**Kick-off: layer palletizer for empty cans**

We build can-making lines to order, and several customers now want the end of the line closed. At present people stack empty cans by hand, and the cans get dented. We need a machine that gathers cans into full layers and stacks them on a pallet. Plan for 30 machines a year. This is a middle-priced product: buyers compare quotes, but they also expect it to run for years.

**What it handles**
- Tinplate cans 66 mm across and 120 mm high, open end up, arriving at 850 mm above the floor at up to 200 a minute.
- Nested layers of 19 rows of 20 cans. Payload is 20 kg a layer.
- Wooden pallets 1,400 x 1,100 x 140 mm, brought and taken by forklift, stacked 13 layers high.

**Where it stands**
- A dry hall, 5 to 40 °C, on a flat slab. Customers will not dig a pit.
- The machine and its controls must fit on 8 x 4 m of floor and under 3.6 m of clear height.
- Mass no more than 3,200 kg.
- Supply is 380 V three-phase, with 2.6 kW of motors installed, and compressed air at 0.6 MPa.

**Safety**
- If power or air fails, the machine must not drop the layer and nothing raised may fall.
- Anyone walking up to the pallet opening must stop the machine in time, to ISO 13855.

**Means**
We have the usual machine builder's shop: welding, machining, sheet metal, sawing and painting. Outside suppliers cover castings, gears, plating, plastics, moulding, heat treatment and standard drive, air and control components. Customers' fitters must be able to maintain the machine with ordinary tools.

The designer's answer:

## What a layer demands

A nested layer is 20 x 66 + 33 = 1,353 mm wide and 18 x 57.2 + 66 = 1,095 mm deep, so it just fits the pallet. At 200 cans a minute, 380 cans take 114 s. That is the time for one whole cycle. Each can weighs about 53 g, so holding it is easy. Holding all 380 without denting any is harder.

## Getting from 850 mm to thirteen layers

| Choice | Option | Result |
|---|---|---|
| Stacking | Sweep layers onto a sinking pallet | A load 1,700 high with its top at 850 needs a pit 850 deep. Out. |
| | Head on a single mast | About 355 kg hung at least 0.75 m out: 2.6 kN m on one guide. Out. |
| | **Carriage between four posts, with a travelling head** | Flat floor, load shared by four corners |
| Hoist | Four screws, 10 mm lead | 175 mm/s needs 1,050 rpm. A 24 mm core over 2.4 m whips at about 500. Out. |
| | **Four chains from one shaft** | Corners stay in step |
| Grip | Suction | Open cans have no top to seal on |
| | Electromagnets | Drop the layer when power fails |
| | **Permanent magnets lifted off a thin face** | Hold without power or air |

Two belt tables in line bring the cans in. Photocells count the rows, and the outer gate shuts behind the nineteenth. The inner gate holds it outside the tower until the head is clear. Acetal side guides 1,358 apart leave the layer 5 mm of play.

## A carriage that lowers around a table

To set down the first layer, the head's face goes to 353 mm, far below the table top. The carriage must therefore pass either side of the table, and it can have no cross member at the front. It is a U: two 120 x 180 x 4 beams joined by one tie at the rear.

The chains pull 145 mm outside the beams' middles. With about 595 kg hanging, a chain carries 1,460 N on average, and a beam is twisted by 2 x 1,460 x 0.145 = 423 N m. A 6 mm diaphragm welded inside each beam, in line with the tie, leads that twist into the tie.

## Hoist force and balance

The masses are estimates: carriage 240 kg, trolley 115, head 220, layer 20.

- **Available:** 800 N m on a 33-tooth wheel of 133.6 mm pitch radius gives 5,990 N.
- **Needed without balance:** 595 x 9.81 = 5,840 N, which leaves almost nothing.
- **Needed with balance:** a steel weight of 80 x 180 x 420 in each post (47.5 kg) brings it down to 3,970 N.

Full balance would need weights about 1,320 long. With 1,850 of travel they do not fit a 2,600 post, and they would add 400 kg.

The posts are 200 x 100 x 6 so that the weights run inside them. A 1.5 kW worm gear motor with its own brake turns the cross shaft. A second 800 N m brake acts directly on that shaft, which needs 3,970 x 0.1336 = 530 N m to hold. If the gearbox fails, the carriage falls until this brake grips, and 270 N m is left to stop it: the drop has to be worked out before release.

## Moving across without skewing

The trolley runs on two supported round rails. Two pinions, 1,590 apart on one shaft, mesh with a rack on each beam. The drive gives 1,050 N. Bringing 355 kg to 300 mm/s in half a second takes 213 N plus friction.

## Landing on thin cans and letting go

The head hangs on four shoulder screws with 30 mm of float. When it lands, the cans carry only its weight: 220 kg over 380 cans, or 5.7 N each. A switch then stops the hoist.

Nineteen rows of ferrite magnets are glued under a steel tray, 3 mm above the cans behind a 2 mm stainless face. The rows leave gaps of 32 mm, so every 66 mm can lies under a magnet. Four air cylinders of 1,000 N lift the tray 50 mm to release. The tray weighs about 117 kg (1,150 N), and the rest is for the magnets' pull. Without air it stays down.

## Belts and gates

Modular belts run at 0.2 m/s on 14-tooth sprockets. For the longer belt, (44 + 20) x 9.81 x 0.3 = 190 N, or 11 N m, against 100 N m from the gear motor. Each gate is lifted by a 50 mm cylinder and falls by its own weight, throttled, so it presses lightly on a hand or a can. If power or air failed, a raised gate would sink the whole 100 mm at up to 200 mm/s. A spring lock on the cylinder's rod therefore grips with 1,000 N as the air goes, and can be freed by hand. After a stop, the controller switches a raised gate's valve on before the air returns.

## Pieces, materials and processes

Thirty machines a year pay for no dies or moulds. Most parts are sawn, laser cut, folded or turned, and standard components are bought.

| Family | Material | Process | What it asks of the shape |
|---|---|---|---|
| Base, posts, top frame, carriage, head frame, trolley | S235 | Sawn sections and laser-cut plate, welded, painted | Shims and wide holes where welded frames meet rails |
| Table sides, face pan, hood, gate uprights | 304 | Laser cut, folded | Bend radii; reliefs at the pan's and hood's corners |
| Table legs and braces | 304 tube | Sawn, coped, welded | Round joints |
| Corner shafts, pinions | C45 | Turned; pinions hobbed | Shoulders, keyways |
| Cross shaft, pinion shaft | C45 bright bar | Sawn, keyways milled | One diameter throughout |
| Belt bearers | 6061 | Sawn flat bar, notched | Tapped ends |
| Wear strips, side guides | HDPE, acetal | Sawn; laser cut | Strips fixed at one end, free to grow |
| Guard panes | Polycarbonate | Routed | Gaps for growth |
| Cabinet | DC01 | Laser cut, folded, powder coated | Clinch nuts for threads |

Bought parts include rails and blocks, 16A chain and sprockets, bearing units, gear motors, brake, cylinders, valves, belts, racks, magnets and all controls.

## Cables and hoses

One drag chain hangs between a mast and the carriage. A second rolls between the carriage and the trolley. Hoist cables climb the outside of a front post and reach the roof from behind, clear of the chains.

## Building and servicing

1. Bolt the posts to the levelled base, fit the rails, lower the weights in, then bolt on the top frame.
2. Set the corner shafts and the hoist drive on the roof, and tension the chains. The stands' slots give 30 mm of take-up, more than one 25.4 pitch.
3. Push the carriage in from the front with its trolley and head, add its corner brackets, hang it on its chains and level it on their studs. Only then tighten the guide blocks.
4. Add tables, gates, guards, cabinet and cables.

A hand hole in each post reaches the weight's chain anchor. The roof panels are only a ceiling, so the hoist drive is serviced from a work platform.

## Check against the brief

- **200 cans a minute:** to be tested. The longest vertical path is 6,066 mm at 175 mm/s (35 s), crossing takes 10 s and running a layer in 8 s. That is 53 s plus ramps, against 114 s. Separator sheets and pallet changes come on top.
- **20 kg layer:** hoist and transfer forces met; magnet grip through the 3 mm gap and landing without dents to be tested.
- **Infeed height:** met, belt top at 850.
- **Pallet and 13 layers:** height met. At full lift the cans' bottoms are at 2,058. Twelve layers stand at 1,673 without separator sheets. Placing is to be tested: the layer fills 1,095 of the pallet's 1,100 depth, so a pallet left more than 5 mm short of its front stop has cans overhanging. Before release, the pallet's photocell must be shown to tell those 5 mm, or a switch at the stop must block placing.
- **Floor, no pit:** met as drawn, about 7.0 x 3.6 m of the 8 x 4; the front guards and any new place for the cabinet must keep within that. The scanners' field reaches beyond this into the forklift aisle.
- **Height:** met, 3,218 at the gearbox's lifting eye, under 3,600.
- **Mass:** to be tested. The estimate for the whole machine is about 2,800 kg, under 3,200 but without the magnet tray's rod locks, the locking bolts, the catches or second chains, the front guards and the lower side guards, all of which the model still lacks. Weigh the first machine.
- **Power and air:** met for motors and gates, 1.5 + 3 x 0.37 = 2.6 kW. At 0.6 MPa a gate's cylinder is rated to lift 980 N, against a gate of under 150 N. The tray's cylinders have 4,000 - 1,150 = 2,850 N for the magnets' pull, which is still to be measured.
- **5 to 40 °C:** met for the longest wear strips: 2.83 m of HDPE beyond the fixing screw grows about 10 mm from 20 to 40 °C and has 20 mm of room. Drives and controls are to be tested.
- **Power or air failure:** partly missed. The magnets keep the layer, subject to the grip test, and the brakes hold the carriage. The rod locks hold the gates, 1,000 N against less than 150. How far a gate sinks before they grip must be measured: at 200 mm/s it is 20 mm for each tenth of a second. But a raised magnet tray sinks up to 50 mm inside the head. Before the design is released, its four cylinders need rod locks too. These need room under the cylinders and an air line of their own, because the release line is empty whenever the tray has to come down. Both have to be worked out. A broken drive chain would release one side, and the brake could not hold it. Each drive chain carries about 2 kN, against a breaking load above 55. That makes a break unlikely, not harmless: a catch on each side or a second chain has to be worked out too. Whoever lays a sheet may reach in under the raised carriage, so the design must not be released without bolts that lock it to all four posts first. Their places, their drive and the seconds they take from the cycle have to be worked out.
- **ISO 13855:** to be tested at the pallet opening; guarding at the front and low at the sides is missed. Scanners stop the machine at 1,700, and 1,652 is required if it stops within 0.28 s. That time must be measured. Reaching in over the table from the front needs its own risk assessment. Before the design is released, fixed guards must enclose the tower's front and the table there, leaving only the cans' way in and an interlocked door for righting fallen cans, with reach distances to ISO 13857. Their line and the door's place have to be worked out, and perhaps a new place for the cabinet: the infeed motor reaches 1,060 from the table's middle, and the cabinet's door swings in to about 890. The side guards stop 465 above the floor and must reach lower, or people can get in under them.
- **Maintenance with ordinary tools:** met for guides and belts, whose screws take hexagon keys and spanners; the hoist drive and the chains on the roof also need the platform.
- **Running for years:** not shown. The life of chains, rail blocks and bearings, and the fatigue of the carriage's welds, have to be worked out.
- **Cost:** not costed. Parts and hours must be priced before the first quote.

The main trade-off is that separator sheets are laid by hand with the machine stopped. That has to fit into the 60 s or so left in each cycle. A sheet placer and a pallet conveyor are left out.

design.py (build123d, millimetres) builds the pieces and their assembly, and ends with product, the parts list, where each made piece names the folder of its shop programs. Its other words: bodies: what moves as one, the first standing still; joins: how the copies of a body hold; joints: a tree, each at 0 in the pose drawn; stops: copies that meet at the end of a range; couples: gears, screws, belts and cables; cables: drawn only; order: each copy with the way it comes from, and how far; show: about six seconds of the product at work; stands: false if it is held, hung or bolted down; mounted: what a wall, door or bench holds; yearly: how many are made in a year; spec: the ratings, loads, sizes and flows of such a product; drives: what moves each axis; tools: tool points with their payload. Part 1 of 7:

FILE: design.py
"""Four-post layer palletizer for empty cans: x across the table, y along the flow of cans, z up."""

import math

from build123d import *


X, Y, Z = Vector(1, 0, 0), Vector(0, 1, 0), Vector(0, 0, 1)
SIDES = (-1, 1)  # near, far
CLEAR = {4: 4.5, 5: 5.5, 6: 6.6, 8: 9, 10: 11, 12: 13.5, 16: 17.5}  # ISO 273 clearance holes
PITCH = {4: 0.7, 5: 0.8, 6: 1, 8: 1.25, 10: 1.5, 12: 1.75, 16: 2, 18: 1, 20: 2.5, 22: 1.5}
KEYS = {25: (8, 7, 4), 40: (12, 8, 5)}  # DIN 6885 by shaft: width, height, depth in the shaft
BORE_PLAY = 0.02  # H7 bores of bought hubs on h7 shafts
LEAD_IN = 1
PORT_D, PORT_PITCH, PORT_THREAD = 13.16, 1.337, 8  # ISO 228 G1/4
# All cut edges are broken by 0.3 with a brush or a file, and drawn square


def pitch_radius(pitch, teeth):
    return pitch / 2 / math.sin(math.pi / teeth)


# Tower
HALF_W, TOWER_L, TOP_Z = 1075, 2520, 2830
POST, BASE_TUBE, CROSS_TUBE, TOP_TUBE = (100, 200, 6), (100, 80, 4), (100, 80, 3), (100, 100, 3)
POST_X, INNER_X = HALF_W - POST[0] / 2, HALF_W - POST[0]
POST_YS = (POST[1] / 2, TOWER_L - POST[1] / 2)
POST_PITCH = POST_YS[1] - POST_YS[0]
FOOT_PLATE, FOOT_OUT, FOOT_AHEAD, ANCHOR_Y = (150, 260, 10), 25, 130, 70
BASE_Z = FOOT_PLATE[2] + BASE_TUBE[1]
BASE_CROSS_YS = (50, 550, 1050, 1760, TOWER_L - 50)
PAD, FLANGE_T = (170, 280, 20), 12
PAD_BOLTS = ((85, -65), (85, 145), (-15, 145))  # from the middle of the post
ROOF_Z = TOP_Z - TOP_TUBE[1]
POST_Z0, POST_Z1 = BASE_Z + PAD[2], ROOF_Z - PAD[2]
POST_MID, POST_L = (POST_Z0 + POST_Z1) / 2, POST_Z1 - POST_Z0
OVERHANG = 150
TOP_SIDE_Y, TOP_SIDE_L = (TOWER_L - OVERHANG) / 2, TOWER_L + OVERHANG
DECK, DECK_Y = (1800, 1520, 3), 1760
PALLET, PALLET_Y = (1400, 1100, 140), 1795  # it lies across, as wide as the belt
PALLET_ANGLE, PALLET_PLAY, PALLET_GUIDE_L, PALLET_GUIDE_Y = (50, 50, 5), 15, 1100, 1700
FLARE, FLARE_TURN, FLARE_SEAM = (5, 250, 50), 14, 1.5  # leads in a pallet that comes 75 aside
CAN_H = 120  # a layer is 19 nested rows of 20 cans, 66 across
HAND_HOLE, HAND_HOLE_PITCH, HAND_HOLE_Z = 90, 70, 670  # two cuts of a hole saw: a hand reaches the weight's chain pin and lock nut when the carriage is up
HAND_COVER, HAND_SCREW = (110, 210, 2), 93
PANELS, PANEL_T, PANEL_RIB, PANEL_GAP = 8, 1, 35, 10  # a ceiling and no floor: the hoist drive is served from a work platform
PANEL_BEND = 8  # a wide bend spares the polish
PANEL_PITCH, PANEL_HALF, PANEL_SCREW = POST_PITCH / PANELS, INNER_X - 2, (962, 50)
PANEL_SEATS = [(POST_YS[0] + (k + 0.5) * PANEL_PITCH, 1 if k < 3 else -1) for k in range(PANELS)]
LEDGE = (50, 1956, 6)
ROOF_PLATE_T, CORNER_PLATE = 15, (230, 350)
PLATE_Z = TOP_Z + ROOF_PLATE_T
CHAIN_SLOT, CHAIN_HOLE = (75, 45), 70  # the lift chains pass at any setting of the stands

# Hoist: ISO 606 16A roller chain
CHAIN_PITCH, ROLLER_D, CHAIN_INSIDE, CHAIN_OUTSIDE, LINK_HIGH, LINK_WAIST = 25.4, 15.88, 16, 30, 24, 18
OUTER_LINK, RIVET = (21, 15), (8, 1.5)  # an outer plate's height and waist; the end of a pin
LIFT_LINKS, POST_LINKS = (61, 12, 50), 14  # up from the carriage, round the wheel and down to the weight; those that the weight never reaches
CORNER_TEETH, DRIVE_TEETH, TOOTH_W, HUB_D, SPROCKET_L, DRIVE_SPROCKET_L = 25, 33, 15, 70, 45, 60
CORNER_R = pitch_radius(CHAIN_PITCH, CORNER_TEETH)
CORNER_YS = [y - CORNER_R for y in POST_YS]  # each lift chain drops down the middle of its post
WHEEL_YS = [y + s * 1.5 for y, s in zip(CORNER_YS, SIDES)]  # as set in the stands' slots, for chains of 208 and 126 links
TIMING_X, DRIVE_X = POST_X - SPROCKET_L, POST_X - 2 * SPROCKET_L
CROSS_Y, CROSS_HALF, HOIST_D = 1090, 950, 40
DRIVE_BEAM, DRIVE_BEAM_YS = (100, 60, 5), (CROSS_Y - 100, CROSS_Y + 100)
PEDESTAL_X, PEDESTAL_L, PEDESTAL_PAD = 850, 300, (60, 200, 20)
SHIM_T = 2  # shims are packs of leaves, made up at assembly to what the welded frames leave, and drawn as one
UCP208 = dict(bore=40, high=49.2, long=184, holes=137, hole=17, wide=54, base=18, boss=(96, 34), ring=(53, -19, 30), screw=(8, 24))
UCP205 = dict(bore=25, high=36.5, long=140, holes=105, hole=13, wide=38, base=13, boss=(70, 24), ring=(34, -14, 20), screw=(6, 16))
UCFL205 = dict(bore=25, long=130, holes=99, hole=14, base=13, boss=(68, 26), ring=(34, 2, 36), screw=(6, 31))
SHAFT_Z = TOP_Z + TOP_TUBE[1] + PEDESTAL_PAD[2] + SHIM_T + UCP208["high"]
STAND_H, STAND_R, STAND_T, STAND_FOOT, STAND_SCREW_Y = SHAFT_Z - PLATE_Z, 85, 25, (295, 16), 120
TAKE_UP = 30  # more than a pitch, so that two links can come out of a worn chain
STAND_SLOT = (TAKE_UP + CLEAR[10], CLEAR[10])
STAND_CLAMPS = [(y, -95) for y in (-55, 55)]  # holes to screw it down for boring
STAND_OUT, STAND_INS = 25, (100, 140)  # from the lift sprocket to the outer stand, and to the front and rear inner stands
BEARING, BEARING_SHOULDER, JOURNAL_D, SEAT_D = (35, 72, 23), 64, 35.01, 72.03  # self-aligning 2207 on k5 in G7
CORNER_KEYS = (80, 125)
GEARBOX_X, GEARBOX_W, GEARBOX_R, WORM_Z, GEARBOX_FOOT, GEARBOX_BOLTS = 35, 170, 135, 105, 18, (103, 140)
BRAKE_W, BRAKE_R, BRAKE_SPIGOT, BRAKE_PCD, BRAKE_SCREWS, BRAKE_THREAD = 90, 120, (130, 4), 180, 6, 22  # centred on the gearbox's face
BRAKE_X = GEARBOX_X - (GEARBOX_W + BRAKE_W) / 2
DRIVE_PLATE = (260, 330)
CROSS_KEYS = ((GEARBOX_X, 125), (BRAKE_X, 80))  # place and length
END_KEY_X, END_KEY_L = DRIVE_X + (TOOTH_W - DRIVE_SPROCKET_L) / 2, 56
HOIST_RANGE = (-840, 1050)  # low enough for the head to float on the first layer and work its switch
FINAL_LIMIT = 15  # from each final limit switch to the buffers
WEIGHT, WEIGHT_Z, WEIGHT_GUIDE, WEIGHT_THREAD = (80, 180, 420), 1240, (85, 185, 10), 35  # counterweights in the posts
ANCHOR_L, ANCHOR_HEAD, ANCHOR_LIFT, LINK_ROW_X, LINK_ROW_D = 80, (34, 24, 40), 40, 11.5, 7
YOKE_BAR, YOKE_HEAD, YOKE_WINDOW, YOKE_STUD_X, YOKE_STUD_L = (100, 44, 20), (56, 25), (36, 30), 32, 85  # the carriage is levelled on the studs
YOKE_Z = SHAFT_Z + CORNER_R * math.cos(math.pi * LIFT_LINKS[1] / CORNER_TEETH) - LIFT_LINKS[0] * CHAIN_PITCH

# SBR30 supported round rail and SBR30UU block
RAIL_D, RAIL_HIGH, RAIL_BASE, RAIL_HOLE_X, RAIL_PITCH, RAIL_FIRST, RAIL_HOLES = 30, 37, (60, 7), 20, 200, 100, 12
BLOCK, BLOCK_TOP, BLOCK_HOLES = (70, 70, 50), 70, 25
HOIST_RAIL_L, TRANSFER_RAIL_L, HOIST_RAIL_Z, HOIST_BLOCK_Z = 2400, 2430, 140, 1310
BLOCK_HOLE, BLOCK_WASHER = 11, (8.4, 24, 2)  # each hoist block is shimmed and set to its rail once the carriage hangs, 1.5 each way

# Carriage
BEAM, BEAM_X, BEAM_YS, BEAM_TOP = (120, 180, 4), 880, (-270, 2510), 1357
BEAM_IN, BEAM_OUT, BEAM_Z = BEAM_X - BEAM[0] / 2, BEAM_X + BEAM[0] / 2, BEAM_TOP - BEAM[1] / 2
TIE, TIE_Y = (80, 100, 4), 2470
DIAPHRAGM_T, DIAPHRAGM_PLAY = 6, 1  # the chains pull outside the beams: a plate welded all round in each beam leads that twist into the tie
DIAPHRAGM = (*(size - 2 * BEAM[2] - DIAPHRAGM_PLAY for size in BEAM[:2]), DIAPHRAGM_T)
BRACKET_PAD_T, BRACKET, BRACKET_H, BRACKET_TOP, BRACKET_SCREW = 10, (120, 80, 10), 80, (120, 115, 15), (50, 20)
BRACKET_HOLE, BRACKET_WASHER = 18, (10.5, 28, 4)  # 4 each way to meet the welded carriage
BRACKET_X, BRACKET_Y, BRACKET_PAD_H = BEAM_OUT + BRACKET_PAD_T + SHIM_T, -BLOCK_TOP - SHIM_T, 165
LIFT_Z = HOIST_BLOCK_Z + BRACKET_H / 2 + BRACKET_TOP[2]
STOP_D, STOP_BUFFER, STOP_STUD, STOP_THREAD = 40, (50, 30), 20, 24  # posts with rubber buffers end the hoist's travel
LOWER_STOPS, UPPER_STOP = (BEAM_X - 10, BASE_CROSS_YS[2::2]), (POST_X + 5, 2160)
STOP_HIGHS = (BEAM_TOP - BEAM[1] + HOIST_RANGE[0] - STOP_BUFFER[1] - BASE_Z - DECK[2], ROOF_Z - HOIST_RANGE[1] - STOP_BUFFER[1] - LIFT_Z)
RAIL_SEAT, RACK_SEAT = (60, TRANSFER_RAIL_L + 110, 8), (10, 50)  # flat bars that give the screws their thread
RAIL_Z, TRANSFER_RAIL_Y, TROLLEY_BLOCK_YS = BEAM_TOP + RAIL_SEAT[2], -90, (-40, 40, 710, 790)
TRANSFER_RANGE = (-15, 1515)  # 15 past the table and 30 past the pallet
BUFFER_D, BUFFER_H, BUFFER_SEAT, BUFFER_THREAD, BUFFER_RECESS, BUFFER_WASHER, BEAD_ROOM = 50, 65, 53, 22, 31, (10.5, 30, 2.5), (38, 6)
BUFFER_YS = (TRANSFER_RAIL_Y - BUFFER_D / 2, TRANSFER_RAIL_Y + TRANSFER_RAIL_L + BUFFER_D / 2)
MODULE, PINION_TEETH, BACKLASH, PINION_W, PINION_HUB = 3, 21, 0.2, 18, (45, 22)
PINION_R, RACK_PITCH = MODULE * PINION_TEETH / 2, MODULE * math.pi
RACK, RACK_GAPS, RACK_LEAD, RACK_SCREW_Z, RACK_SCREW_YS = (30, 30), 169, 3.5, -18, range(80, 1500, 200)
RACK_L, RACK_HOLE, RACK_SEAT_DROP = RACK_GAPS * RACK_PITCH, 8, 14  # 1 each way to set the mesh

# Trolley and head
FLAT_TUBE, TROLLEY_BEAM, TROLLEY_YS, TROLLEY_HALF, ACCESS_D = (80, 40, 4), (100, 60, 4), (-220, 1000), 920, 15
TROLLEY_Z = RAIL_Z + BLOCK_TOP
TROLLEY_TOP = TROLLEY_Z + FLAT_TUBE[1]
TROLLEY_BEAM_YS, REAR_BEAM_Y, RISER, RISER_H = (-170, 610), 950, (60, 60, 4), 75
REAR_BEAM_Z = TROLLEY_TOP + RISER_H
PINION_BEARING_XS, PINION_PAD, PINION_D = (-740, 740, 115), (60, 150, 25), 25  # the third carries the motor
PINION_Z = TROLLEY_TOP - PINION_PAD[2] - UCP205["high"]
PINION_X, PINION_KEY = BEAM_IN - RACK_SEAT[0] - RACK[0] / 2, (-11, 32)
RACK_Y = REAR_BEAM_Y - RACK_LEAD * RACK_PITCH
CASE_W, CASE_R, MOTOR_R, OUTPUT, OUTPUT_SCREW_X, GEAR_KEY_L = 60, 55, 68, (45, 0.5, 72), 66, 40  # gear motors
TRANSFER_MOTOR, TRANSFER_LUG, TRANSFER_MOTOR_L, TORQUE_PLATE = (-110, 0), (-48, 100), 290, (70, 55, 10)
FLAG, FLAG_Y, FLAG_Z, FLAG_GAP = (40, 105, 6), 375, 1365, 5  # all that the trolley's two switches see
HANGER_X, HANGER_YS, HANGER_LUG, FLOAT = 540, (-80, 700), (60, 130, 12), 30  # floating head
HANGER_PIN, HANGER_BUSH, HANGER_BORE, HANGER_POST_D, HANGER_THREAD = (20, 70), (30.06, 40, 38, 18), 22, 40, 25  # 1 of play all round, for two welded frames
HANGER_LUG_Z = TROLLEY_TOP + TROLLEY_BEAM[1]
HANGER_Z = HANGER_LUG_Z + HANGER_LUG[2] + HANGER_BUSH[3]
FACE_Z, PAN_HALF, PAN_L, PAN_H, PAN_T = 1148, 705, 1150, 60, 2  # it covers the belt's whole width
PAN_Y, PAN_HANGER, PAN_SCREW = sum(HANGER_YS) / 2, (90, 175, 8), (28, 40)
PAN_RIB, PAN_RIB_XS, STAY_D, STAY_HOLE, STAY_THREAD = (20, 1100, 10), (-468, -180, 180, 468), 16, 20, 20  # between the magnets; they hold the face flat
HEAD_TUBE, HEAD_TUBE_YS, HEAD_TOP = (50, 80, 4), (-320, 740), 1300  # the head's length
HEAD_TUBE_Z, HEAD_CROSS_TOP, HEAD_CROSS_HALF = HEAD_TOP - HEAD_TUBE[1] / 2, HEAD_TOP + FLAT_TUBE[1], PAN_HALF - PAN_T - PAN_HANGER[2]
STAY_L = HEAD_TOP - FACE_Z - PAN_T - PAN_RIB[2]
HANGER_POST_H = HANGER_Z - HANGER_PIN[1] - HEAD_CROSS_TOP
HOOD_HALF, HOOD_Y, HOOD_ZS, HOOD_DEEP, HOOD_CHEEK, HOOD_WINDOW, HOOD_SCREW_YS = 610, -400, (1163, 1490), 165, 265, (220, 46, 60, 1418), (-300, -255)
PANE = (250, 76, 3)
FITTING_PLATE, FITTING_AT = (125, 170, 4), (-648, -241, 1335)  # beside the hood; it carries the release cylinders' air block
LEAD_HOLE, LEAD_HOLE_AT, LEAD_BORE, LEAD_LIP = 12, (22, 55), 6, 14  # a grommet takes the pressure switch's lead through the plate
AIR_BLOCK, AIR_BLOCK_SCREW, AIR_INLET, AIR_OUTLET_Y, AIR_NIPPLE = (50, 64, 60), (17, 23), (16, 15), 14, (20, 28)
AIR_FRONT_PORT, PRESSURE_SWITCH, PRESSURE_SWITCH_AT = (10, 5), (34, 34, 55), (-10, 26)
MAGNET, MAGNET_BLOCKS, MAGNET_ROWS, MAGNET_PITCH, MAGNET_GAP = (40, 100, 12), 11, 19, 72, 1
TRAY, TRAY_RIB, RELEASE_X, RELEASE = (1350, 1120, 4), (60, 1100, 20), 380, 50
TRAY_Z = FACE_Z + PAN_T + MAGNET_GAP + MAGNET[2]
RIB_TOP = TRAY_Z + TRAY[2] + TRAY_RIB[2]
RELEASE_BODY, RELEASE_HOLES, RELEASE_ROD, RELEASE_ROD_HOLE, RELEASE_TEE = (64, 91), 25, 16, 22, (20, 50, 10)
RELEASE_PAD = (64, 64, 10)
FLOATING_JOINT, JOINT_THREAD = (32, 55), 18  # each rod finds its own line
RELEASE_Z = HEAD_CROSS_TOP + RELEASE_PAD[2]
PISTON_D, PISTON_T = 50, 15
REED, REED_GROOVE, REED_Y = (5, 5, 30), 3, 10  # switches in a groove of the cylinder

# Belt tables
BELT_Z, BELT_W, BELT_T, BELT_PITCH, BELT_TEETH = 850, 1350, 10, 25.4, 14
BELT_R = pitch_radius(BELT_PITCH, BELT_TEETH)
BELT_SHAFT_Z = BELT_Z - BELT_T / 2 - BELT_R
WEB_X, SIDE_X, SIDE_ZS, SIDE_T = 690, 740, (660, 860), 3
INFEED = dict(ends=(-4320, -2266), shafts=(-4260, -2390), bearers=(-4150, *range(-3880, -2400, 460)), rollers=(-3745, -2860, -2640), legs=(-3700, -2365), plate=-2300)
LAYER = dict(ends=(-2264, 1040), shafts=(-2210, 830), bearers=range(-2020, 800, 460), rollers=(-1885, -1110, -350, 410), legs=(-1985, -650, 685), plate=920)
TABLES = (INFEED, LAYER)
BEARER, BEARER_Z, BEARER_THREAD, STRIP_THREAD = (20, 60), 793, 25, 14
STRIP, STRIP_XS, STRIP_NOTCH, STRIP_GROWTH = 20, range(-630, 631, 180), (21, 3), 20  # screwed at the tail only, free to grow in the notches
BELT_SPROCKET_XS, BELT_SPROCKET_W, BELT_HUB, BELT_HUB_SCREW = range(-540, 541, 180), 40, (72, 16), (6, 28)
BELT_BORE = 40.8  # the maker's square bore for a 40 shaft: it slides on a tube as rolled
BELT_TUBE, BELT_TUBE_L, SPIGOT, COLLAR, BELT_JOURNAL_D, IDLE_L, DRIVEN_L, BELT_KEY_X = (40, 40, 3), 1340, (33.8, 40), (39, 8), 25, 62, 142, 115
WEB_HOLE, RETURN_D, RETURN_AXLE, RETURN_LAND = 30, 50, 14, 30
RETURN_Z = BELT_SHAFT_Z - BELT_R - BELT_T / 2 - RETURN_D / 2
DEAD_PLATE, DEAD_TAB, DEAD_SCREW, DEAD_RIB = (130, 2), (44, 40), (11, 26), (1360, 5, 50)
DEAD_Z, DEAD_BEVEL = BELT_Z - 1.6, (15, 1.5)  # the links dip by 1.4 over a sprocket: the plate lies under that, with a bevel (angle, depth)
END_STOP_Y, END_SCREW = 860, (718, 30)
SIDE_GUIDE, SIDE_GUIDE_X, SIDE_GUIDE_YS = (60, 10), 679, (-400, 855)  # they hold the layer's width in the tower
GUIDE_NOSE, GUIDE_NOTCH, GUIDE_SLOT, GUIDE_POST_X, GUIDE_POST_YS = (20, 100), (26, 75), (25, CLEAR[10]), 720, (-250, 230, 710)
BOSS_D, BOSS_L, BOSS_ZS = 25, SIDE_X - WEB_X - SIDE_T, (690, 830)
BELT_MOTOR, BELT_LUG, BELT_MOTOR_L, TORQUE_SPACER_L = (0, -215), (0, BOSS_ZS[0] - BELT_SHAFT_Z), 230, 20
TORQUE_BLOCK = (20, 140, 50)  # takes the layer motor's reaction along the side's flange
LEG_D, LEG_WALL, LEG_X, LEG_Z, LEG_PITCH = 60, 2, 720, 110, 1335
LEG_CAP, LEG_BOLT, GUSSET = (76, 150, 8), (718, 55), (110, 60, 150, 4)
LEG_TOP = SIDE_ZS[0] - LEG_CAP[2]
BRACE_D, BRACE_WALL, BRACE_Z, CROSS_BRACE_ZS = 38, 1.5, 220, (170, 480)
PLUG_RIM, PLUG_L, PLUG_PLAY, LEVEL_FOOT, FOOT_ANCHOR_Y = 6, 30, 0.3, (80, 25, 170), 29
TRUNK, TRUNK_AT, TRUNK_H, TRUNK_FOOT, TRUNK_HOLE = (50, 200, 2), (-110, -2180), 630, (100, 220, 4), (40, 30)
TRUNK_FOOT_X, TRUNK_ANCHOR = 15, (48, 90)

# Gates, each in its own frame; the inner one is turned end for end
GATE_YS, GATE_STROKE, GATE_RAISED = (-2242, -765), 100, (1, 0)
SPLICE_YS, SPLICE_TOP, SPLICE_T, SPLICE_BOSS_YS = (-233, 167), 875, 10, (-205, 140)
SPLICE_WINDOWS, WINDOW_Z = ((-148, 50, 80), (15, 70, 80), (112, 14, 90)), 780
UPRIGHT_W, UPRIGHT_T, UPRIGHT_TOP, UPRIGHT_RIB, UPRIGHT_RIB_Z, UPRIGHT_KNEE = 175, 5, 1380, 50, 885, (190, 125, 12)
KNEE_Y, KNEE_SCREW_ZS, KNEE_THREAD = 69, (1275, 1350), 15
UPRIGHT_SCREWS, UPRIGHT_WINDOW = [(y, z) for y in (-55, 55) for z in (682, 845)], (50, 70)
UPRIGHT_X, UPRIGHT_CAP_T = SIDE_X + SPLICE_T, 10
GUIDE_X, GUIDE_Y, GUIDE_D, GUIDE_Z, GUIDE_LUG = 715, 42, 20, 895, (55, 90, 12)
GUIDE_LUG_Y, GUIDE_LUG_SCREW_Y, GUIDE_LUG_THREAD = 25, 12, 13
BUSHING, BUSHING_HOLES, BUSHING_FACE, BUSHING_Z = (54, 41, 96), (20, 35), 21, 970  # SC20LUU
BAR_HALF, BAR_T, BAR_Z, BAR_HIGHS = 745, 15, 915, (110, 150)
LIP, LIP_SCREW_XS, LIP_SCREW_Y, LIP_THREAD = (1350, 25, 30), (-600, -200, 200, 600), 18, 12  # under the bar, a little behind its face
GATE_LUG, GATE_LUG_SCREWS, PIN_Z, PIN_D = (130, 12), [(x, z) for x in (-40, 40) for z in (940, 1005)], 1090, 16
# The outer bar lies beyond its rods, so that it falls on the running belt 44 past the dead plate
BAR_YS = (GUIDE_Y + BUSHING_FACE, GUIDE_Y - BUSHING_FACE - BAR_T)
LUG_YS = [y - GATE_LUG[1] / 2 for y in BAR_YS]
GATE_BEAM_Y = LUG_YS[0] / 2
FACING, FACING_SCREW = (205, BAR_HIGHS[0], GATE_LUG[1]), (75, 30)  # flush with the lug: a can's flange finds nothing to hook on
FACING_XS = [s * (GATE_LUG[0] / 2 + (k + 0.5) * FACING[0]) for s in SIDES for k in range(3)]
CLEVIS, CLEVIS_EYE, CLEVIS_SLOT, PIN_HEAD, PIN_GROOVE, PIN_TIP = (32, 83), 19, (16, 32), (22, 4), (12, 1.35), 4
GATE_BEAM_HALF, BEAM_FOOT, BEAM_FOOT_SCREW, GATE_BEAM_Z = 660, (40, 60, 5), (25, 25), UPRIGHT_TOP + UPRIGHT_CAP_T
GATE_BEAM_TOP = GATE_BEAM_Z + TROLLEY_BEAM[1]
GATE_CYLINDER, CYLINDER_FLANGE, CYLINDER_BOLTS, GATE_ROD_D, GATE_ROD_HOLE, CYLINDER_CAP = (62, 250), (110, 65, 10), (45, 22.5), 20, 30, 30
CYLINDER_PAD_T, ROD_THREAD, ROD_NUT_T = 12, 32, 8
ROD_LOCK_H, LOCK_PORT_Z = 75, 45  # between the flange and the cylinder: a spring grips the rod when the air goes
CYLINDER_FRONT = ROD_LOCK_H + CYLINDER_CAP
CYLINDER_Z = GATE_BEAM_TOP + CYLINDER_PAD_T
VALVE_XS, FILTER_X, VALVE_SCREW_X, RELEASE_VALVE_X = (305, 235), 525, 32, 760
VALVE, VALVE_COIL, VALVE_PLUG, VALVE_BOLT_X = (46, 32, 80), (38, 28, 48), (28, 26, 28), 15
VALVE_OUTLET_Z, VALVE_VENT_Z, SILENCER, FITTING = 15, -22, (7, 4, 20), (14, 14)  # FITTING: push-in, for an 8 hose
VALVE_TEE = (30, 10, 20)  # the branch at a valve's supply: place, diameter, length
FLOW_BODY, FLOW_KNOB, FLOW_OUTLET, FLOW_HEXAGON = (24, 30), (12, 14), (16, 30), (17, 6)
DUAL_OUTLET_L, DUAL_KNOB_X = 42, 24  # a valve's flow control has a second needle, for the air that lifts
REGULATOR, REGULATOR_TOP, REGULATOR_KNOB, REGULATOR_COLLAR, BOWL, GAUGE = (42, 42, 50), -30, (30, 62), (38, 16), (30, 25), (42, 18)
DUMP_BODY, DUMP_COIL, DUMP_PORT_X, DUMP_PORT_ZS = (50, 44, 56), (28, 36), 37, (-18, 4, 18)  # behind the beam
EAR_PLATE = (2 * VALVE_SCREW_X + 16, 4, 20)

# Guards
GUARD_TUBE, GUARD_ZS, GUARD_Y, GUARD_PITCH, GUARD_BAYS = (50, 50, 2), (465, 2245), 190, 760, 3
GUARD_X, GUARD_Z = HALF_W + GUARD_TUBE[0] / 2, sum(GUARD_ZS) / 2
GUARD_MID_Y, GUARD_H = GUARD_Y + GUARD_BAYS * GUARD_PITCH / 2, GUARD_ZS[1] - GUARD_ZS[0]
BAY = (GUARD_PITCH - GUARD_TUBE[0], (GUARD_H - 3 * GUARD_TUBE[1]) / 2)
GUARD_TAB, GUARD_LUG, GUARD_SCREW_ZS = (50, 40, 6), (115, 6), (490, 535, 2175, 2220)
GUARD_PANE, GUARD_PANE_R, PANE_HOLE = (BAY[0] - 6, BAY[1] - 6, 4), 10, 8  # gaps and holes leave the polycarbonate room to grow
PANE_TAB, PANE_SCREW_IN, PANE_SCREW_Z, PANE_WASHER = (36, 30, 5), 22, 300, (6.4, 18, 1.6)
CURTAIN, CURTAIN_Z, CURTAIN_X, CURTAIN_EAR = (30, 35, 1800), 1200, 15, 915
# The curtain only notes that someone has gone in. Two scanners keep people 1700 from the pallet opening and from its sides
# ISO 13855, level field 240 above the floor: 1600 mm/s x 0.28 s + (1200 - 0.4 x 240) + 100 for the scanner = 1652
SCANNER, SCANNER_HEAD, SCANNER_X, SCANNER_Z, SCANNER_SCREW_Z, SCANNER_THREAD = (80, 90, 90), (70, 50), 1100, 165, 25, 10
SCANNER_PLATE, SCANNER_PLATE_IN = (100, 80, 8), 20
STATION, STATION_Z, STATION_SCREW_Z, STATION_BUTTON_Z, STATION_PLATE = (70, 160, 60), 1200, 68, 27, (50, 160, 8)  # stop and reset at the pallet opening

# Sensors and terminal boxes
SENSOR_D, SENSOR_L, SENSOR_LUG, SENSOR_UP = 18, 60, (50, 70, 8), 45
TOP_SWITCH, TOP_SWITCH_AT, TOP_SWITCH_SCREW = (40, 80, 40), (-70, 2315), (11, 26)  # behind the far front chain: it slows the hoist before the top
SWITCH_LUG, SWITCH_LUG_BACK = (140, 76, 6), 45
STACK_Z = FACE_Z - CAN_H - 50
STACK_UP = BEAM_TOP - BEAM[1] - STACK_Z
HUB, HUB_PORT, HUB_PORT_XS, HUB_XS = (170, 20, 30), (14, 25), (-72, -52, -10, 10, 52, 72), (240, 450)  # on the gate beams and on the trolley
BOX, BOX_SCREW_Y, BOX_FLOOR, GLAND_L = (100, 200, 60), 80, 6, 20
BOX_GLANDS = [(x, z) for z in (18, 42) for x in (-36, -12, 12, 36)]
TOWER_BOX_Y, CARRIAGE_BOX_Y = 1900, 1000
PLUG_R, PLUG_AT, COCK_R, COCK_AT = 36, (-250, 650), 14, (1500, -2700)
EARTH_STUD = (14, 2, 14)  # flange, its thickness, length

# Drag chains
DRAG_D, DRAG_END, DRAG_TUNNEL, DRAG_TONGUE, DRAG_SCREW = 32, (40, 40, 36), (35, 32), (24, 4), (11, 53)
DRAG_AXIS, DRAG_LANES = DRAG_END[2] / 2, (-11, -2, 6, 13)
MAST, MAST_Y, MAST_L, HOIST_DRAG_R, HOIST_DRAG_RUN = (50, 50, 6), 1568, 1255, 100, 980
MAST_MOUTH_Z = BASE_Z + MAST_L - 70
DRAG_ARM, DRAG_ARM_H, DRAG_ARM_Z, DRAG_ARM_SCREW = (100, 60, 10), 60, 1215, (38, 15)
DRAG_ARM_Y = MAST_Y - 2 * (DRAG_AXIS + HOIST_DRAG_R)
TROUGH, TROUGH_X, TROUGH_Y, TROUGH_LEG, TROUGH_LEG_YS = (45, 860, 6), 948.5, 1750, (50, 73, 8), (1350, 1740, 2130)
TROUGH_Z, TROUGH_MOUTH_Y, TROLLEY_DRAG_RUN = BEAM_TOP + TROUGH_LEG[1], 1400, 800
TROLLEY_ARM, TROLLEY_ARM_L, TROLLEY_MOUTH_Y = (65, 90, 6), 70, 650

# Cabinet, in its own frame: the door toward -y
CABINET, CABINET_AT, CABINET_TURN, CABINET_T = (800, 450, 1875), (1840, -1290), -63, 2
PLINTH_H, PLINTH_RIM, CABINET_ROOF_H, CABINET_RETURN, PLINTH_NOTCH = 100, 10, 70, 45, (300, 60, 270)
GLAND_SPOTS, GLAND_HOLE = [(40 * lane - 290, 400 - 11 * lane) for lane in range(16)], 20.5
VENT, VENT_HOLE, VENT_SCREW, VENT_Y, VENT_ZS = (150, 150, 6), 125, 68, 200, (450, 1650)
EARTH_AT, EARTH_LUG_T, LOCK_WASHER_T = (250, 310), 1, 0.7
SHELL_TOP = CABINET[2] - CABINET_ROOF_H
DOOR, DOOR_Z, DOOR_GAP = (730, 20, 1690), 953, 3
SILL_H, GASKET = 30, (10, 4.5)  # the door squeezes the foam by a third
CABINET_LUG, ANCHOR_LUG_X = (50, 50, 5), 330
DOOR_FRONT = -DOOR_GAP - DOOR[1]
RECESS, RECESS_Z, SCREEN, SCREEN_HOLE, SCREEN_Z, SCREEN_SCREWS = (360, 45, 360), 1460, (235, 155), (205, 125), 1445, (110, 70)
PANEL_HOLE, BUTTON_XS, BUTTON_Z, E_STOP_AT, HANDLE_AT, ISOLATOR_AT, BEACON_AT = 22.5, (-70, 0, 70), 1320, (240, 1395), (305, 1040), (60, 985), (-255, 90)  # IEC 60947-5-1 holes
EYE_XY = [(s * 360, y) for s in SIDES for y in (50, 400)]
HINGE_XY, HINGE_ZS, HINGE = (-393, -11), (350, 1550), (14, 40)
HINGE_PIN, HINGE_CLIP, HINGE_PLAY = (8, 44), (6, 12, 0.7), 0.2  # a clip on each pin: the door comes off only with a tool
LATCH, LATCH_REACH, SPINDLE = (25, 6), 70, 8
RAMP_TURN, RAMP_SLOPE, RAMP_Z = 50, 20, 3  # where the latch's tip first meets the cabinet, a bevel draws the door onto its gasket
BACK_PANEL, BACK_PANEL_Z, BACK_STUDS = (680, 1500, 2.5), 1000, [(x, z) for x in (-315, 315) for z in (280, 1720)]
BACK_Y = CABINET[1] - CABINET_T - BOSS_L
GEAR_Y, EAR, EAR_T = BACK_Y - BACK_PANEL[2], 16, 4
SWITCHGEAR = {  # width, depth, height, and where each stands on the back panel
    "Breaker bank": ((215, 70, 85), [(170, 1560)]),
    "Power supply": ((60, 115, 125), [(-40, 1560)]),
    "PLC": ((150, 75, 90), [(-200, 1560)]),
    "Contactor": ((45, 85, 80), [(230, 1230), (130, 1230)]),
    "Safety relay": ((90, 115, 100), [(-40, 1230)]),
    "Hoist inverter": ((110, 150, 190), [(-210, 850)]),
    "Inverter": ((75, 130, 150), [(x, 850) for x in (-60, 70, 200)]),
    "Braking resistor": ((60, 30, 215), [(-250, 1230)]),
    "Terminal strip": ((640, 50, 60), [(0, 420)]),
}

# Standard fasteners
SOCKET_HEADS = {4: (7, 3), 5: (8.5, 4), 6: (10, 5), 8: (13, 6), 10: (16, 8), 12: (18, 10), 16: (24, 14)}  # ISO 4762: head, key
HEXAGONS = {6: (10, 4, 5.2), 8: (13, 5.3, 6.8), 10: (16, 6.4, 8.4), 12: (18, 7.5, 10.8), 16: (24, 10, 14.8), 20: (30, 12.5, 18)}  # across flats, head, nut
SUNK_HEADS, BUTTON_HEAD = {d: round(2.24 * d, 2) for d in (5, 6, 8)}, (10.5, 3.3, 4)  # ISO 10642; ISO 7380 M6: head, its height, key
CLINCH, CLINCH_SHANK = {4: (5.4, 7.9, 2), 5: (6.4, 8.7, 2), 6: (8.7, 11, 4)}, 0.9  # self-clinching nuts: hole, body, height
# Set screws, hanger pins, rod ends and every screw on the carriage, the weights and the drives go in with thread locker
SCREWS = {
    "Post bolt": ("ISO4017", 16, 30), "Panel screw": ("ISO4762", 6, 8), "Hoist rail screw": ("ISO4762", 6, 14), "Brake screw": ("ISO4762", 10, 110),
    "Stand screw": ("ISO4762", 10, 30), "Pillow bolt": ("ISO4017", 16, 35), "Drive bolt": ("ISO4017", 12, 30), "Weight bolt": ("ISO4017", 16, 35),
    "Sprocket set screw": ("ISO4026", 8, 12), "Cross set screw": ("ISO4026", 8, 8), "Trolley set screw": ("ISO4026", 6, 6), "Bearing set screw": ("ISO4026", 6, 6), "Belt set screw": ("ISO4026", 6, 12), "Output set screw": ("ISO4026", 6, 6),
    "Bracket screw": ("ISO4762", 10, 25), "Hoist block screw": ("ISO4762", 8, 30), "Transfer rail screw": ("ISO4762", 6, 14), "Buffer screw": ("ISO4762", 10, 20),
    "Rack screw": ("ISO4762", 6, 40), "Trolley block screw": ("ISO4762", 8, 16), "Pinion bearing bolt": ("ISO4017", 10, 30), "Trolley torque screw": ("ISO4762", 10, 70),
    "Release screw": ("ISO4762", 6, 100), "Pan screw": ("ISO4762", 8, 10), "Stay screw": ("ISO4762", 8, 20), "Hood screw": ("ISO4762", 6, 14),
    "Cover screw": ("ISO4762", 6, 8), "Drag end screw": ("ISO4762", 6, 10), "Drag arm screw": ("ISO4762", 8, 20),
    "Bearer bolt": ("ISO4017", 10, 20), "Strip screw": ("ISO10642", 6, 30), "Roller bolt": ("ISO4017", 8, 16), "Flange bolt": ("ISO4017", 12, 30),
    "Dead plate screw": ("ISO4762", 6, 10), "End stop bolt": ("ISO4017", 8, 20), "Belt torque screw": ("ISO4762", 10, 90), "Leg bolt": ("ISO4017", 8, 20),
    "Splice screw": ("ISO4762", 10, 25), "Upright screw": ("ISO4762", 10, 16), "Guide screw": ("ISO4762", 8, 25), "Bushing screw": ("ISO10642", 6, 25),
    "Side guide screw": ("ISO4762", 10, 25), "Knee screw": ("ISO4762", 8, 16), "Guide lug screw": ("ISO4762", 6, 16), "Facing screw": ("ISO10642", 6, 25),
    "Lip screw": ("ISO10642", 5, 40), "Lug screw": ("ISO10642", 8, 25), "Beam screw": ("ISO4762", 8, 16), "Cylinder screw": ("ISO4762", 8, 20), "Valve screw": ("ISO4762", 4, 8),
    "Guard screw": ("ISO4762", 6, 12), "Curtain screw": ("ISO4762", 6, 10), "Box screw": ("ISO4762", 4, 10), "Scanner screw": ("ISO4762", 6, 16), "Station screw": ("ISO4762", 4, 12),
    "Back panel screw": ("ISO4762", 10, 20), "Switchgear screw": ("ISO4762", 5, 10), "Screen screw": ("ISO4762", 4, 12), "Latch screw": ("ISO4762", 5, 10),
    "Vent screw": ("ISO4762", 4, 12), "Earth screw": ("ISO4762", 6, 12), "Pane screw": ("ISO7380", 6, 12),
    "Valve bolt": ("ISO4762", 4, 40), "Air block screw": ("ISO4762", 4, 10), "Top switch screw": ("ISO4762", 4, 12),
}
NUTS = {"Anchor nut": 12, "Weight nut": 16, "Hood nut": 6, "Flange nut": 12, "End stop nut": 8, "Leg nut": 8, "Eye nut": 12, "Earth nut": 6, "Foot nut": 20}
CLINCH_NUTS = {"Dead plate nut": 6, "Switchgear nut": 5, "Screen nut": 4, "Vent nut": 4}
WASHER = {5: (5.3, 10, 1), 6: (6.4, 12, 1.6), 10: (10.5, 20, 2), 16: (17, 30, 3)}  # ISO 7089: bore, outside, thickness
WASHERS = {"Weight washer": 16, "Stand washer": 10, "Pinion bearing washer": 10, "Rack washer": 6, "Side guide washer": 10, "Latch washer": 5}
WEIGHT_WASHER_T = WASHER[16][2]


# Features
CUT, STANDING = Mode.SUBTRACT, (Align.CENTER, Align.CENTER, Align.MIN)


def span(size, middle=0):
    return (middle - size / 2, middle + size / 2)


def grid(us, vs):
    return [(u, v) for u in us for v in vs]


def both(size):
    return (-size, size)


def facing(spot, way):
    return Plane(spot, z_dir=way).location


def block(xs, ys, zs, mode=Mode.ADD):
    with Locations((min(xs), min(ys), min(zs))):
        Box(*(abs(b - a) for a, b in (xs, ys, zs)), align=(Align.MIN,) * 3, mode=mode)


def bosses(d, length, way, spots, mode=Mode.ADD):
    with Locations(*[facing(spot, way) for spot in spots]):
        Cylinder(d / 2, length, align=STANDING, mode=mode)


def holes(d, depth, way, spots):
    bosses(d, depth, way, spots, CUT)


def drilled_depth(d, length):
    """The tap drill runs three pitches past a blind thread."""
    return length + 3 * PITCH[d]


def blind_threads(d, length, way, spots):
    core, deep = d - PITCH[d], drilled_depth(d, length)
    holes(d, length, way, spots)
    holes(core, deep, way, spots)
    with Locations(*[facing(Vector(spot) + way * deep, way) for spot in spots]):
        Cone(core / 2, 0, core / 2 * math.tan(math.radians(31)), align=STANDING, mode=CUT)


def sunk_holes(d, depth, way, spots):
    with Locations(*[facing(spot, -way) for spot in spots]):
        CounterSinkHole(CLEAR[d] / 2, SUNK_HEADS[d] / 2, depth + 1, counter_sink_angle=90)


def slots(size, deep, spots, rotation=90):
    """Round-ended, through a plate that lies about z = 0."""
    with BuildSketch() as sketch:
        with Locations(*spots):
            SlotOverall(*size, rotation=rotation)
    centred(sketch.sketch, deep, mode=CUT)


def centred(sketch, length, plane=Plane.XY, mode=Mode.ADD):
    extrude(plane.offset(-length / 2) * sketch, length, dir=plane.z_dir, mode=mode)


def outline(points, radius=0):
    with BuildSketch() as sketch:
        Polygon(*points, align=None)
        if radius:
            fillet(sketch.vertices(), radius)
    return sketch.sketch


def plate(size, radius=3, middle=(0, 0)):
    with BuildSketch() as sketch:
        with Locations(middle):
            RectangleRounded(size[0], size[1], radius)
    return sketch.sketch


def hollow(size):
    """EN 10219 hollow section."""
    across, high, wall = size
    with BuildSketch() as sketch:
        RectangleRounded(across, high, 2 * wall)
        RectangleRounded(across - 2 * wall, high - 2 * wall, wall, mode=CUT)
    return sketch.sketch


def ring(outer, inner):
    with BuildSketch() as sketch:
        Circle(outer / 2)
        Circle(inner / 2, mode=CUT)
    return sketch.sketch


def angle(size):
    a, b, wall = size
    return outline([(0, 0), (a, 0), (a, wall), (wall, wall), (wall, b), (0, b)])


def bend_radius(t):
    return t if t < 3 else math.ceil(1.25 * t)


def folded(points, t, r=None):
    """Sheet folded square; points run anticlockwise round its outside."""
    r = r or bend_radius(t)
    ways = [(Vector(b) - Vector(a)).normalized() for a, b in zip(points, points[1:])]
    inward = [Z.cross(way) * t for way in ways]
    inner = [Vector(p) + step for p, step in zip(points, [inward[0], *(a + b for a, b in zip(inward, inward[1:])), inward[-1]])]
    with BuildSketch() as sketch:
        Polygon(*points, *[(p.X, p.Y) for p in reversed(inner)], align=None)
        for corners, radius in ((points[1:-1], r + t), (inner[1:-1], r)):
            fillet([sketch.vertices().sort_by_distance(corner)[0] for corner in corners], radius)
    return sketch.sketch


def channel(wide, high, t, r=None):
    return folded([(-wide / 2, high), (-wide / 2, 0), (wide / 2, 0), (wide / 2, high)], t, r)


def tray(wide, long, high, t, floor=Plane.XY):
    """Four sides folded up from a floor. The corners are welded shut after folding, and drawn open."""
    relief = 2 * t + 0.5
    centred(channel(wide, high, t), long - 2 * relief, Plane(floor.origin, floor.x_dir, -floor.y_dir))
    centred(channel(long, high, t), wide - 2 * relief, Plane(floor.origin, floor.y_dir, floor.x_dir))


def turned(profile, axis=Axis.Z):
    """Revolves (along, radius) points about X or Z."""
    revolve(outline(profile) if axis == Axis.X else Plane.ZX * outline(profile), axis)


def stepped(steps, bore=0, edge=LEAD_IN):
    """The profile of (diameter, from, to) steps, its two ends chamfered."""
    points = [(along, d / 2) for d, *ends in steps for along in ends]
    (a, ra), (b, rb) = points[0], points[-1]
    return [(a, bore / 2), (a, ra - edge), (a + edge, ra), *points[1:-1], (b - edge, rb), (b, rb - edge), (b, bore / 2)]


def keyway(d, x, length):
    wide, _, deep = KEYS[d]
    with BuildSketch() as slot:
        SlotOverall(length, wide)
    extrude(Pos(x, 0, d / 2 - deep) * slot.sketch, deep, mode=CUT)


def hub_bore(d, xs, outer, screw, keyed=True):
    """A bore along X with its keyway on top and a set screw (size, x) toward +Y."""
    wide, high, deep = KEYS[d]
    holes(d + BORE_PLAY, xs[1] - xs[0], X, [(xs[0], 0, 0)])
    if keyed:
        block(xs, span(wide), (0, d / 2 + high - deep + 0.3), CUT)
    holes(screw[0], outer / 2, Y, [(screw[1], 0, 0)])


def clinch_holes(d, depth, way, spots):
    holes(CLINCH[d][0], depth, way, spots)


def rail_holes():
    return grid(both(RAIL_HOLE_X), [RAIL_FIRST + k * RAIL_PITCH for k in range(RAIL_HOLES)])


def chain_pins(pitch, first_teeth, second_teeth, centres):
    """Pins of an endless chain, anticlockwise round two wheels on the u axis that have a tooth gap on top."""
    radii = pitch_radius(pitch, first_teeth), pitch_radius(pitch, second_teeth)
    lean = math.degrees(math.asin((radii[0] - radii[1]) / centres))
    wraps = []
    for u, r, teeth, start, end in ((0, radii[0], first_teeth, 90 - lean, 270 + lean), (centres, radii[1], second_teeth, lean - 90, 90 - lean)):
        step = 360 / teeth
        gaps = range(round((start - 90) / step), round((end - 90) / step) + 1)
        wraps.append([Vector(u, 0) + Vector(r, 0).rotate(Axis.Z, 90 + k * step) for k in gaps])
    pins = []
    runs = [following[0] - wrap[-1] for wrap, following in zip(wraps, wraps[::-1])]
    free, lower = round(sum(run.length for run in runs) / pitch), round(runs[0].length / pitch)
    for wrap, run, links in zip(wraps, runs, (lower, free - lower)):
        pins += wrap + [wrap[-1] + run * (k / links) for k in range(1, links)]
    return pins


def along_links(pins, shape):
    """Repeats (forward, outward) points at every pin."""
    points = []
    for before, pin, after in zip(pins[-1:] + pins, pins, pins[1:] + pins[:1]):
        way = (after - before).normalized()
        points += [pin + way * forward + way.cross(Z) * outward for forward, outward in shape]
    return Wire.make_polygon(points)


# Tower
def make_tube(size, length, plane=Plane.YZ):
    with BuildPart() as part:
        centred(hollow(size), length, plane)
    return part.part


def make_foot_plate():
    with BuildPart() as part:
        extrude(plate(FOOT_PLATE, 15), FOOT_PLATE[2])
        holes(CLEAR[16], FOOT_PLATE[2], Z, [(0, -ANCHOR_Y, 0)])  # M16 floor anchor
    return part.part


def make_base_side():
    with BuildPart() as part:
        centred(hollow(BASE_TUBE), TOWER_L, Plane.XZ)
        holes(4, BASE_TUBE[2], -Z, [(0, TOWER_BOX_Y + y - TOWER_L / 2, BASE_TUBE[1] / 2) for y in both(BOX_SCREW_Y)])
    return part.part


def make_cross_tube():
    return make_tube(CROSS_TUBE, 2 * INNER_X)


def make_drive_beam():
    return make_tube(DRIVE_BEAM, 2 * INNER_X)


def make_post_pad():
    with BuildPart() as part:
        centred(plate(PAD, 8, ((PAD[0] - POST[0]) / 2, (PAD[1] - POST[1]) / 2)), PAD[2])
        holes(16, PAD[2], -Z, [(x, y, PAD[2] / 2) for x, y in PAD_BOLTS])
        slots(CHAIN_SLOT, PAD[2], [(0, 0)])
    return part.part


def make_deck():
    with BuildPart() as part:
        extrude(plate(DECK, 10), DECK[2])
    return part.part


def make_pallet_guide():
    with BuildPart() as part:
        centred(angle(PALLET_ANGLE), PALLET_GUIDE_L, Plane.YZ)
    return part.part


def make_pallet_flare():
    with BuildPart() as part:
        block((0, FLARE[0]), (0, FLARE[1]), span(FLARE[2]))
    return part.part


def hand_holes(side):
    return [(-side * POST[0] / 2, 0, z - POST_MID) for z in span(HAND_HOLE_PITCH, HAND_HOLE_Z)]


def make_post(side):
    wide, deep, wall = POST
    with BuildPart() as part:
        centred(hollow(POST), POST_L)
        holes(6, wall, Y, [(x, -deep / 2, HOIST_RAIL_Z + z - POST_MID) for x, z in rail_holes()])
        holes(6, wall, -Y, [(side * CURTAIN_X, deep / 2, CURTAIN_Z + z - POST_MID) for z in both(CURTAIN_EAR)])
        holes(6, wall, X * -side, [(side * wide / 2, 0, z - POST_MID) for z in GUARD_SCREW_ZS])
        holes(HAND_HOLE, wall, X * side, hand_holes(side))
        holes(6, wall, X * side, [(-side * wide / 2, 0, HAND_HOLE_Z + z - POST_MID) for z in both(HAND_SCREW)])
    return part.part


def make_plate(size, d=0, spots=(), radius=5):
    with BuildPart() as part:
        extrude(plate(size, radius), size[2])
        if d:
            holes(d, size[2], Z, [(x, y, 0) for x, y in spots])
    return part.part


def make_hand_cover():
    return make_plate(HAND_COVER, CLEAR[6], [(0, y) for y in both(HAND_SCREW)])


def make_post_flange():
    x0, y0 = POST[0] / 2, POST[1] / 2
    x1, y1 = PAD[0] - x0, PAD[1] - y0
    with BuildPart() as part:
        centred(outline([(x0, -y0), (x1, -y0), (x1, y1), (-x0, y1), (-x0, y0), (x0, y0)], 8), FLANGE_T)
        holes(CLEAR[16], FLANGE_T, -Z, [(x, y, FLANGE_T / 2) for x, y in PAD_BOLTS])
    return part.part


def make_top_side():
    with BuildPart() as part:
        centred(hollow(TOP_TUBE), TOP_SIDE_L, Plane.XZ)
        holes(CHAIN_HOLE, TOP_TUBE[1], -Z, [(0, y + r - TOP_SIDE_Y, TOP_TUBE[1] / 2) for y, r in grid(CORNER_YS, both(CORNER_R))])
    return part.part


def make_top_end():
    return make_tube(TOP_TUBE, 2 * INNER_X)


def make_ledge():
    with BuildPart() as part:
        Box(*LEDGE)
        holes(6, LEDGE[2], -Z, [(PANEL_SCREW[0] - INNER_X, y + way * PANEL_SCREW[1] - TOWER_L / 2, LEDGE[2] / 2) for y, way in PANEL_SEATS])
    return part.part


def make_roof_panel():
    with BuildPart() as part:
        centred(channel(PANEL_PITCH - PANEL_GAP, PANEL_RIB, PANEL_T, PANEL_BEND), 2 * PANEL_HALF, Plane.YZ)
        holes(CLEAR[6], PANEL_T, Z, [(x, PANEL_SCREW[1], 0) for x in both(PANEL_SCREW[0])])
    return part.part


def stand_screws(inside):
    return grid((STAND_OUT + STAND_T / 2, -inside - STAND_T / 2), both(STAND_SCREW_Y))


def make_corner_plate():
    middle = ((POST[0] - CORNER_PLATE[0]) / 2, CORNER_PLATE[1] / 2 - OVERHANG - CORNER_YS[0])
    with BuildPart() as part:
        centred(plate(CORNER_PLATE, 8, middle), ROOF_PLATE_T)
        slots(CHAIN_SLOT, ROOF_PLATE_T, [(0, y) for y in both(CORNER_R)])
        holes(ACCESS_D, ROOF_PLATE_T, -Z, [(PANEL_SCREW[0] - POST_X, PANEL_SEATS[-1][0] - PANEL_SCREW[1] - CORNER_YS[1], ROOF_PLATE_T / 2)])
        holes(10, ROOF_PLATE_T, -Z, [(x, y, ROOF_PLATE_T / 2) for x, y in sorted({p for inside in STAND_INS for p in stand_screws(inside)})])
    return part.part


def drive_bolts():
    return grid(*map(both, GEARBOX_BOLTS))


def brake_screws(x):
    return [Vector(x, BRAKE_PCD / 2, 0).rotate(Axis.X, (k + 0.5) * 360 / BRAKE_SCREWS) for k in range(BRAKE_SCREWS)]

def make_drive_plate():
    with BuildPart() as part:
        extrude(plate(DRIVE_PLATE, 8), ROOF_PLATE_T)
        holes(12, ROOF_PLATE_T, Z, [(x, y, 0) for x, y in drive_bolts()])
    return part.part


def make_pedestal():
    return make_tube(TOP_TUBE, PEDESTAL_L, Plane.XZ)


def make_bearing_pad(size, unit, thread):
    with BuildPart() as part:
        extrude(plate(size, 8), size[2])
        holes(thread, size[2], Z, [(0, y, 0) for y in both(unit["holes"] / 2)])
    return part.part


def make_pedestal_pad():
    return make_bearing_pad(PEDESTAL_PAD, UCP208, 16)


def make_pillow_shim():
    return make_plate((*PEDESTAL_PAD[:2], SHIM_T), CLEAR[16], [(0, y) for y in both(UCP208["holes"] / 2)], 8)


def make_rail(length):
    wide, thick = RAIL_BASE
    with BuildPart() as part:
        with BuildSketch(Plane.XZ):
            half = [(wide / 2, 0), (wide / 2, thick), (12, thick), (6, RAIL_HIGH - 12)]
            Polygon(*half, *[(-x, z) for x, z in reversed(half)], align=None)
            with Locations((0, RAIL_HIGH)):
                Circle(RAIL_D / 2)
        extrude(amount=-length)
        holes(CLEAR[6], thick, Z, [(x, y, 0) for x, y in rail_holes()])
    return part.part


def make_rail_block():
    with BuildPart() as part:
        block(span(BLOCK[0]), span(BLOCK[1]), (BLOCK_TOP - BLOCK[2], BLOCK_TOP))
        chamfer(part.edges().filter_by(Axis.Y).group_by(Axis.Z)[0], 8)
        holes(RAIL_D + 0.06, BLOCK[1], Y, [(0, -BLOCK[1] / 2, RAIL_HIGH)])
        block(span(20), span(BLOCK[1]), (0, RAIL_HIGH), CUT)
        holes(8, 18, -Z, [(x, y, BLOCK_TOP) for x, y in grid(both(BLOCK_HOLES), both(BLOCK_HOLES))])
    return part.part


def make_pallet():
    wide, long, high = PALLET
    board, thick, boards = 100, 20, 9
    with BuildPart() as part:
        with GridLocations((wide - board) / 2, 0, 3, 1):
            Box(board, long, thick, align=STANDING)
        with GridLocations((wide - board) / 2, (long - board) / 2, 3, 3):
            Box(board, board, high - 2 * thick, align=STANDING)
        with Locations((0, 0, high - 2 * thick)), GridLocations((wide - board) / 2, 0, 3, 1):
            Box(board, long, thick, align=STANDING)
        with Locations((0, 0, high - thick)), GridLocations(0, (long - board) / (boards - 1), 1, boards):
            Box(wide, board, thick, align=STANDING)
    return part.part


# Hoist drive
def make_bearing_stand():
    foot, toe = STAND_FOOT[0] / 2, STAND_FOOT[1] - STAND_H
    with BuildPart() as part:
        with BuildSketch(Plane.YZ) as cheek:
            Polygon((-foot, -STAND_H), (foot, -STAND_H), (foot, toe), (STAND_R, toe), (STAND_R, 0), (-STAND_R, 0), (-STAND_R, toe), (-foot, toe), align=None)
            fillet([v for v in cheek.vertices() if abs(v.X) < foot - 1 and v.Y < -1], 10)
            Circle(STAND_R)
            Circle(BEARING_SHOULDER / 2, mode=CUT)
        extrude(amount=STAND_T)
        holes(SEAT_D, BEARING[2], X, [(0, 0, 0)])
        chamfer(part.faces().sort_by(Axis.X)[0].inner_wires()[0].edges(), LEAD_IN)
        holes(CLEAR[6], STAND_T, X, [(0, y, z) for y, z in STAND_CLAMPS])
        with BuildSketch(Plane((STAND_T / 2, 0, -STAND_H))):
            with GridLocations(0, 2 * STAND_SCREW_Y, 1, 2):
                SlotOverall(*STAND_SLOT, rotation=90)
        extrude(amount=STAND_FOOT[1], mode=CUT)
    return part.part


def corner_steps(end):
    inside, journal = STAND_INS[end], BEARING[2] - 0.5
    return [(JOURNAL_D, -inside - journal, -inside), (HOIST_D, -inside, STAND_OUT), (JOURNAL_D, STAND_OUT, STAND_OUT + journal)]


def corner_key(end):
    return TOOTH_W / 2 - (end + 2) * SPROCKET_L / 2, CORNER_KEYS[end]


def make_corner_shaft(end):
    with BuildPart() as part:
        turned(stepped(corner_steps(end)), Axis.X)
        keyway(HOIST_D, *corner_key(end))
    return part.part


def make_keyed_bar(d, half, keys):
    with BuildPart() as part:
        bosses(d, 2 * half, X, [(-half, 0, 0)])
        for x, length in keys:
            keyway(d, x, length)
    return part.part


CROSS_KEYWAYS = [*CROSS_KEYS, *[(x, END_KEY_L) for x in both(END_KEY_X)]]


def make_cross_shaft():
    return make_keyed_bar(HOIST_D, CROSS_HALF, CROSS_KEYWAYS)


def make_key(d, length):
    wide, high, deep = KEYS[d]
    with BuildPart() as part:
        with BuildSketch(Plane.XY.offset(d / 2 - deep)):
            SlotOverall(length, wide)
        extrude(amount=high)
    return part.part


def make_bearing_ring(outer):
    bore, across, wide = BEARING
    split = (bore + across) / 2
    with BuildPart() as part:
        extrude(Plane.YZ * (ring(across, split + 0.06) if outer else ring(split, bore)), wide)
        chamfer(part.edges().filter_by(GeomType.CIRCLE).group_by(SortBy.RADIUS)[-1 if outer else 0], LEAD_IN)
    return part.part


SPROCKET_SCREW = (8, -22)


def make_sprocket(teeth, long=SPROCKET_L):
    r, seat = pitch_radius(CHAIN_PITCH, teeth), ROLLER_D / 2 + 0.1
    hub = (TOOTH_W / 2 - long, TOOTH_W / 2)
    with BuildPart() as part:
        with BuildSketch(Plane.YZ.offset(-TOOTH_W / 2)):
            Circle(r + 7.5)
            with PolarLocations(r, teeth, 90):
                Circle(seat, mode=CUT)
                Polygon((-3, -7.6), (9, -12), (9, 12), (-3, 7.6), align=None, mode=CUT)
        extrude(amount=TOOTH_W)
        bosses(HUB_D, long, X, [(hub[0], 0, 0)])
        hub_bore(HOIST_D, hub, HUB_D, SPROCKET_SCREW)
    return part.part


def make_chain(first_teeth, centres):
    pins = chain_pins(CHAIN_PITCH, first_teeth, CORNER_TEETH, centres)
    edges = [along_links(pins, [(0, s * LINK_HIGH / 2), (CHAIN_PITCH / 2, s * LINK_WAIST / 2)]) for s in (1, -1)]
    links = Face(edges[0], edges[1:])
    with BuildPart() as part:
        for s in SIDES:
            extrude(Plane.YZ.offset(s * CHAIN_INSIDE / 2) * links, (CHAIN_OUTSIDE - CHAIN_INSIDE) / 2, dir=X * s)
        bosses(ROLLER_D, CHAIN_INSIDE, X, [(-CHAIN_INSIDE / 2, pin.X, pin.Y) for pin in pins])
    return part.part


def lift_pins():
    """From the carriage over the wheel and into the post, about the wheel's centre."""
    rising, wrapped, _ = LIFT_LINKS
    wrap = [Vector(0, CORNER_R).rotate(Axis.Z, (wrapped / 2 - k) * 360 / CORNER_TEETH) for k in range(wrapped + 1)]
    return [*[wrap[0] - Y * CHAIN_PITCH * k for k in range(rising, 0, -1)], *wrap, *[wrap[-1] - Y * CHAIN_PITCH * (k + 1) for k in range(POST_LINKS)]]


def link_plates(links, high, waist):
    with BuildSketch() as sketch:
        with Locations(*[Plane((a + b) / 2, b - a, Z).location for a, b in links]):
            Rectangle(CHAIN_PITCH, waist)
            with GridLocations(CHAIN_PITCH, 0, 2, 1):
                Circle(high / 2)
    return sketch.sketch


def make_lift_chain():
    pins, thick = lift_pins(), (CHAIN_OUTSIDE - CHAIN_INSIDE) / 4
    links = list(zip(pins, pins[1:]))
    inner, outer = link_plates(links[0::2], LINK_HIGH, LINK_WAIST), link_plates(links[1::2], *OUTER_LINK)
    with BuildPart() as part:
        bosses(ROLLER_D, CHAIN_INSIDE, X, [(-CHAIN_INSIDE / 2, pin.X, pin.Y) for pin in pins])
        for s in SIDES:
            extrude(Plane.YZ.offset(s * CHAIN_INSIDE / 2) * inner, thick, dir=X * s)
            extrude(Plane.YZ.offset(s * (CHAIN_INSIDE / 2 + thick)) * outer, thick, dir=X * s)
            bosses(RIVET[0], thick + RIVET[1], X * s, [(s * (CHAIN_INSIDE / 2 + thick), pin.X, pin.Y) for pin in pins])
    return part.part
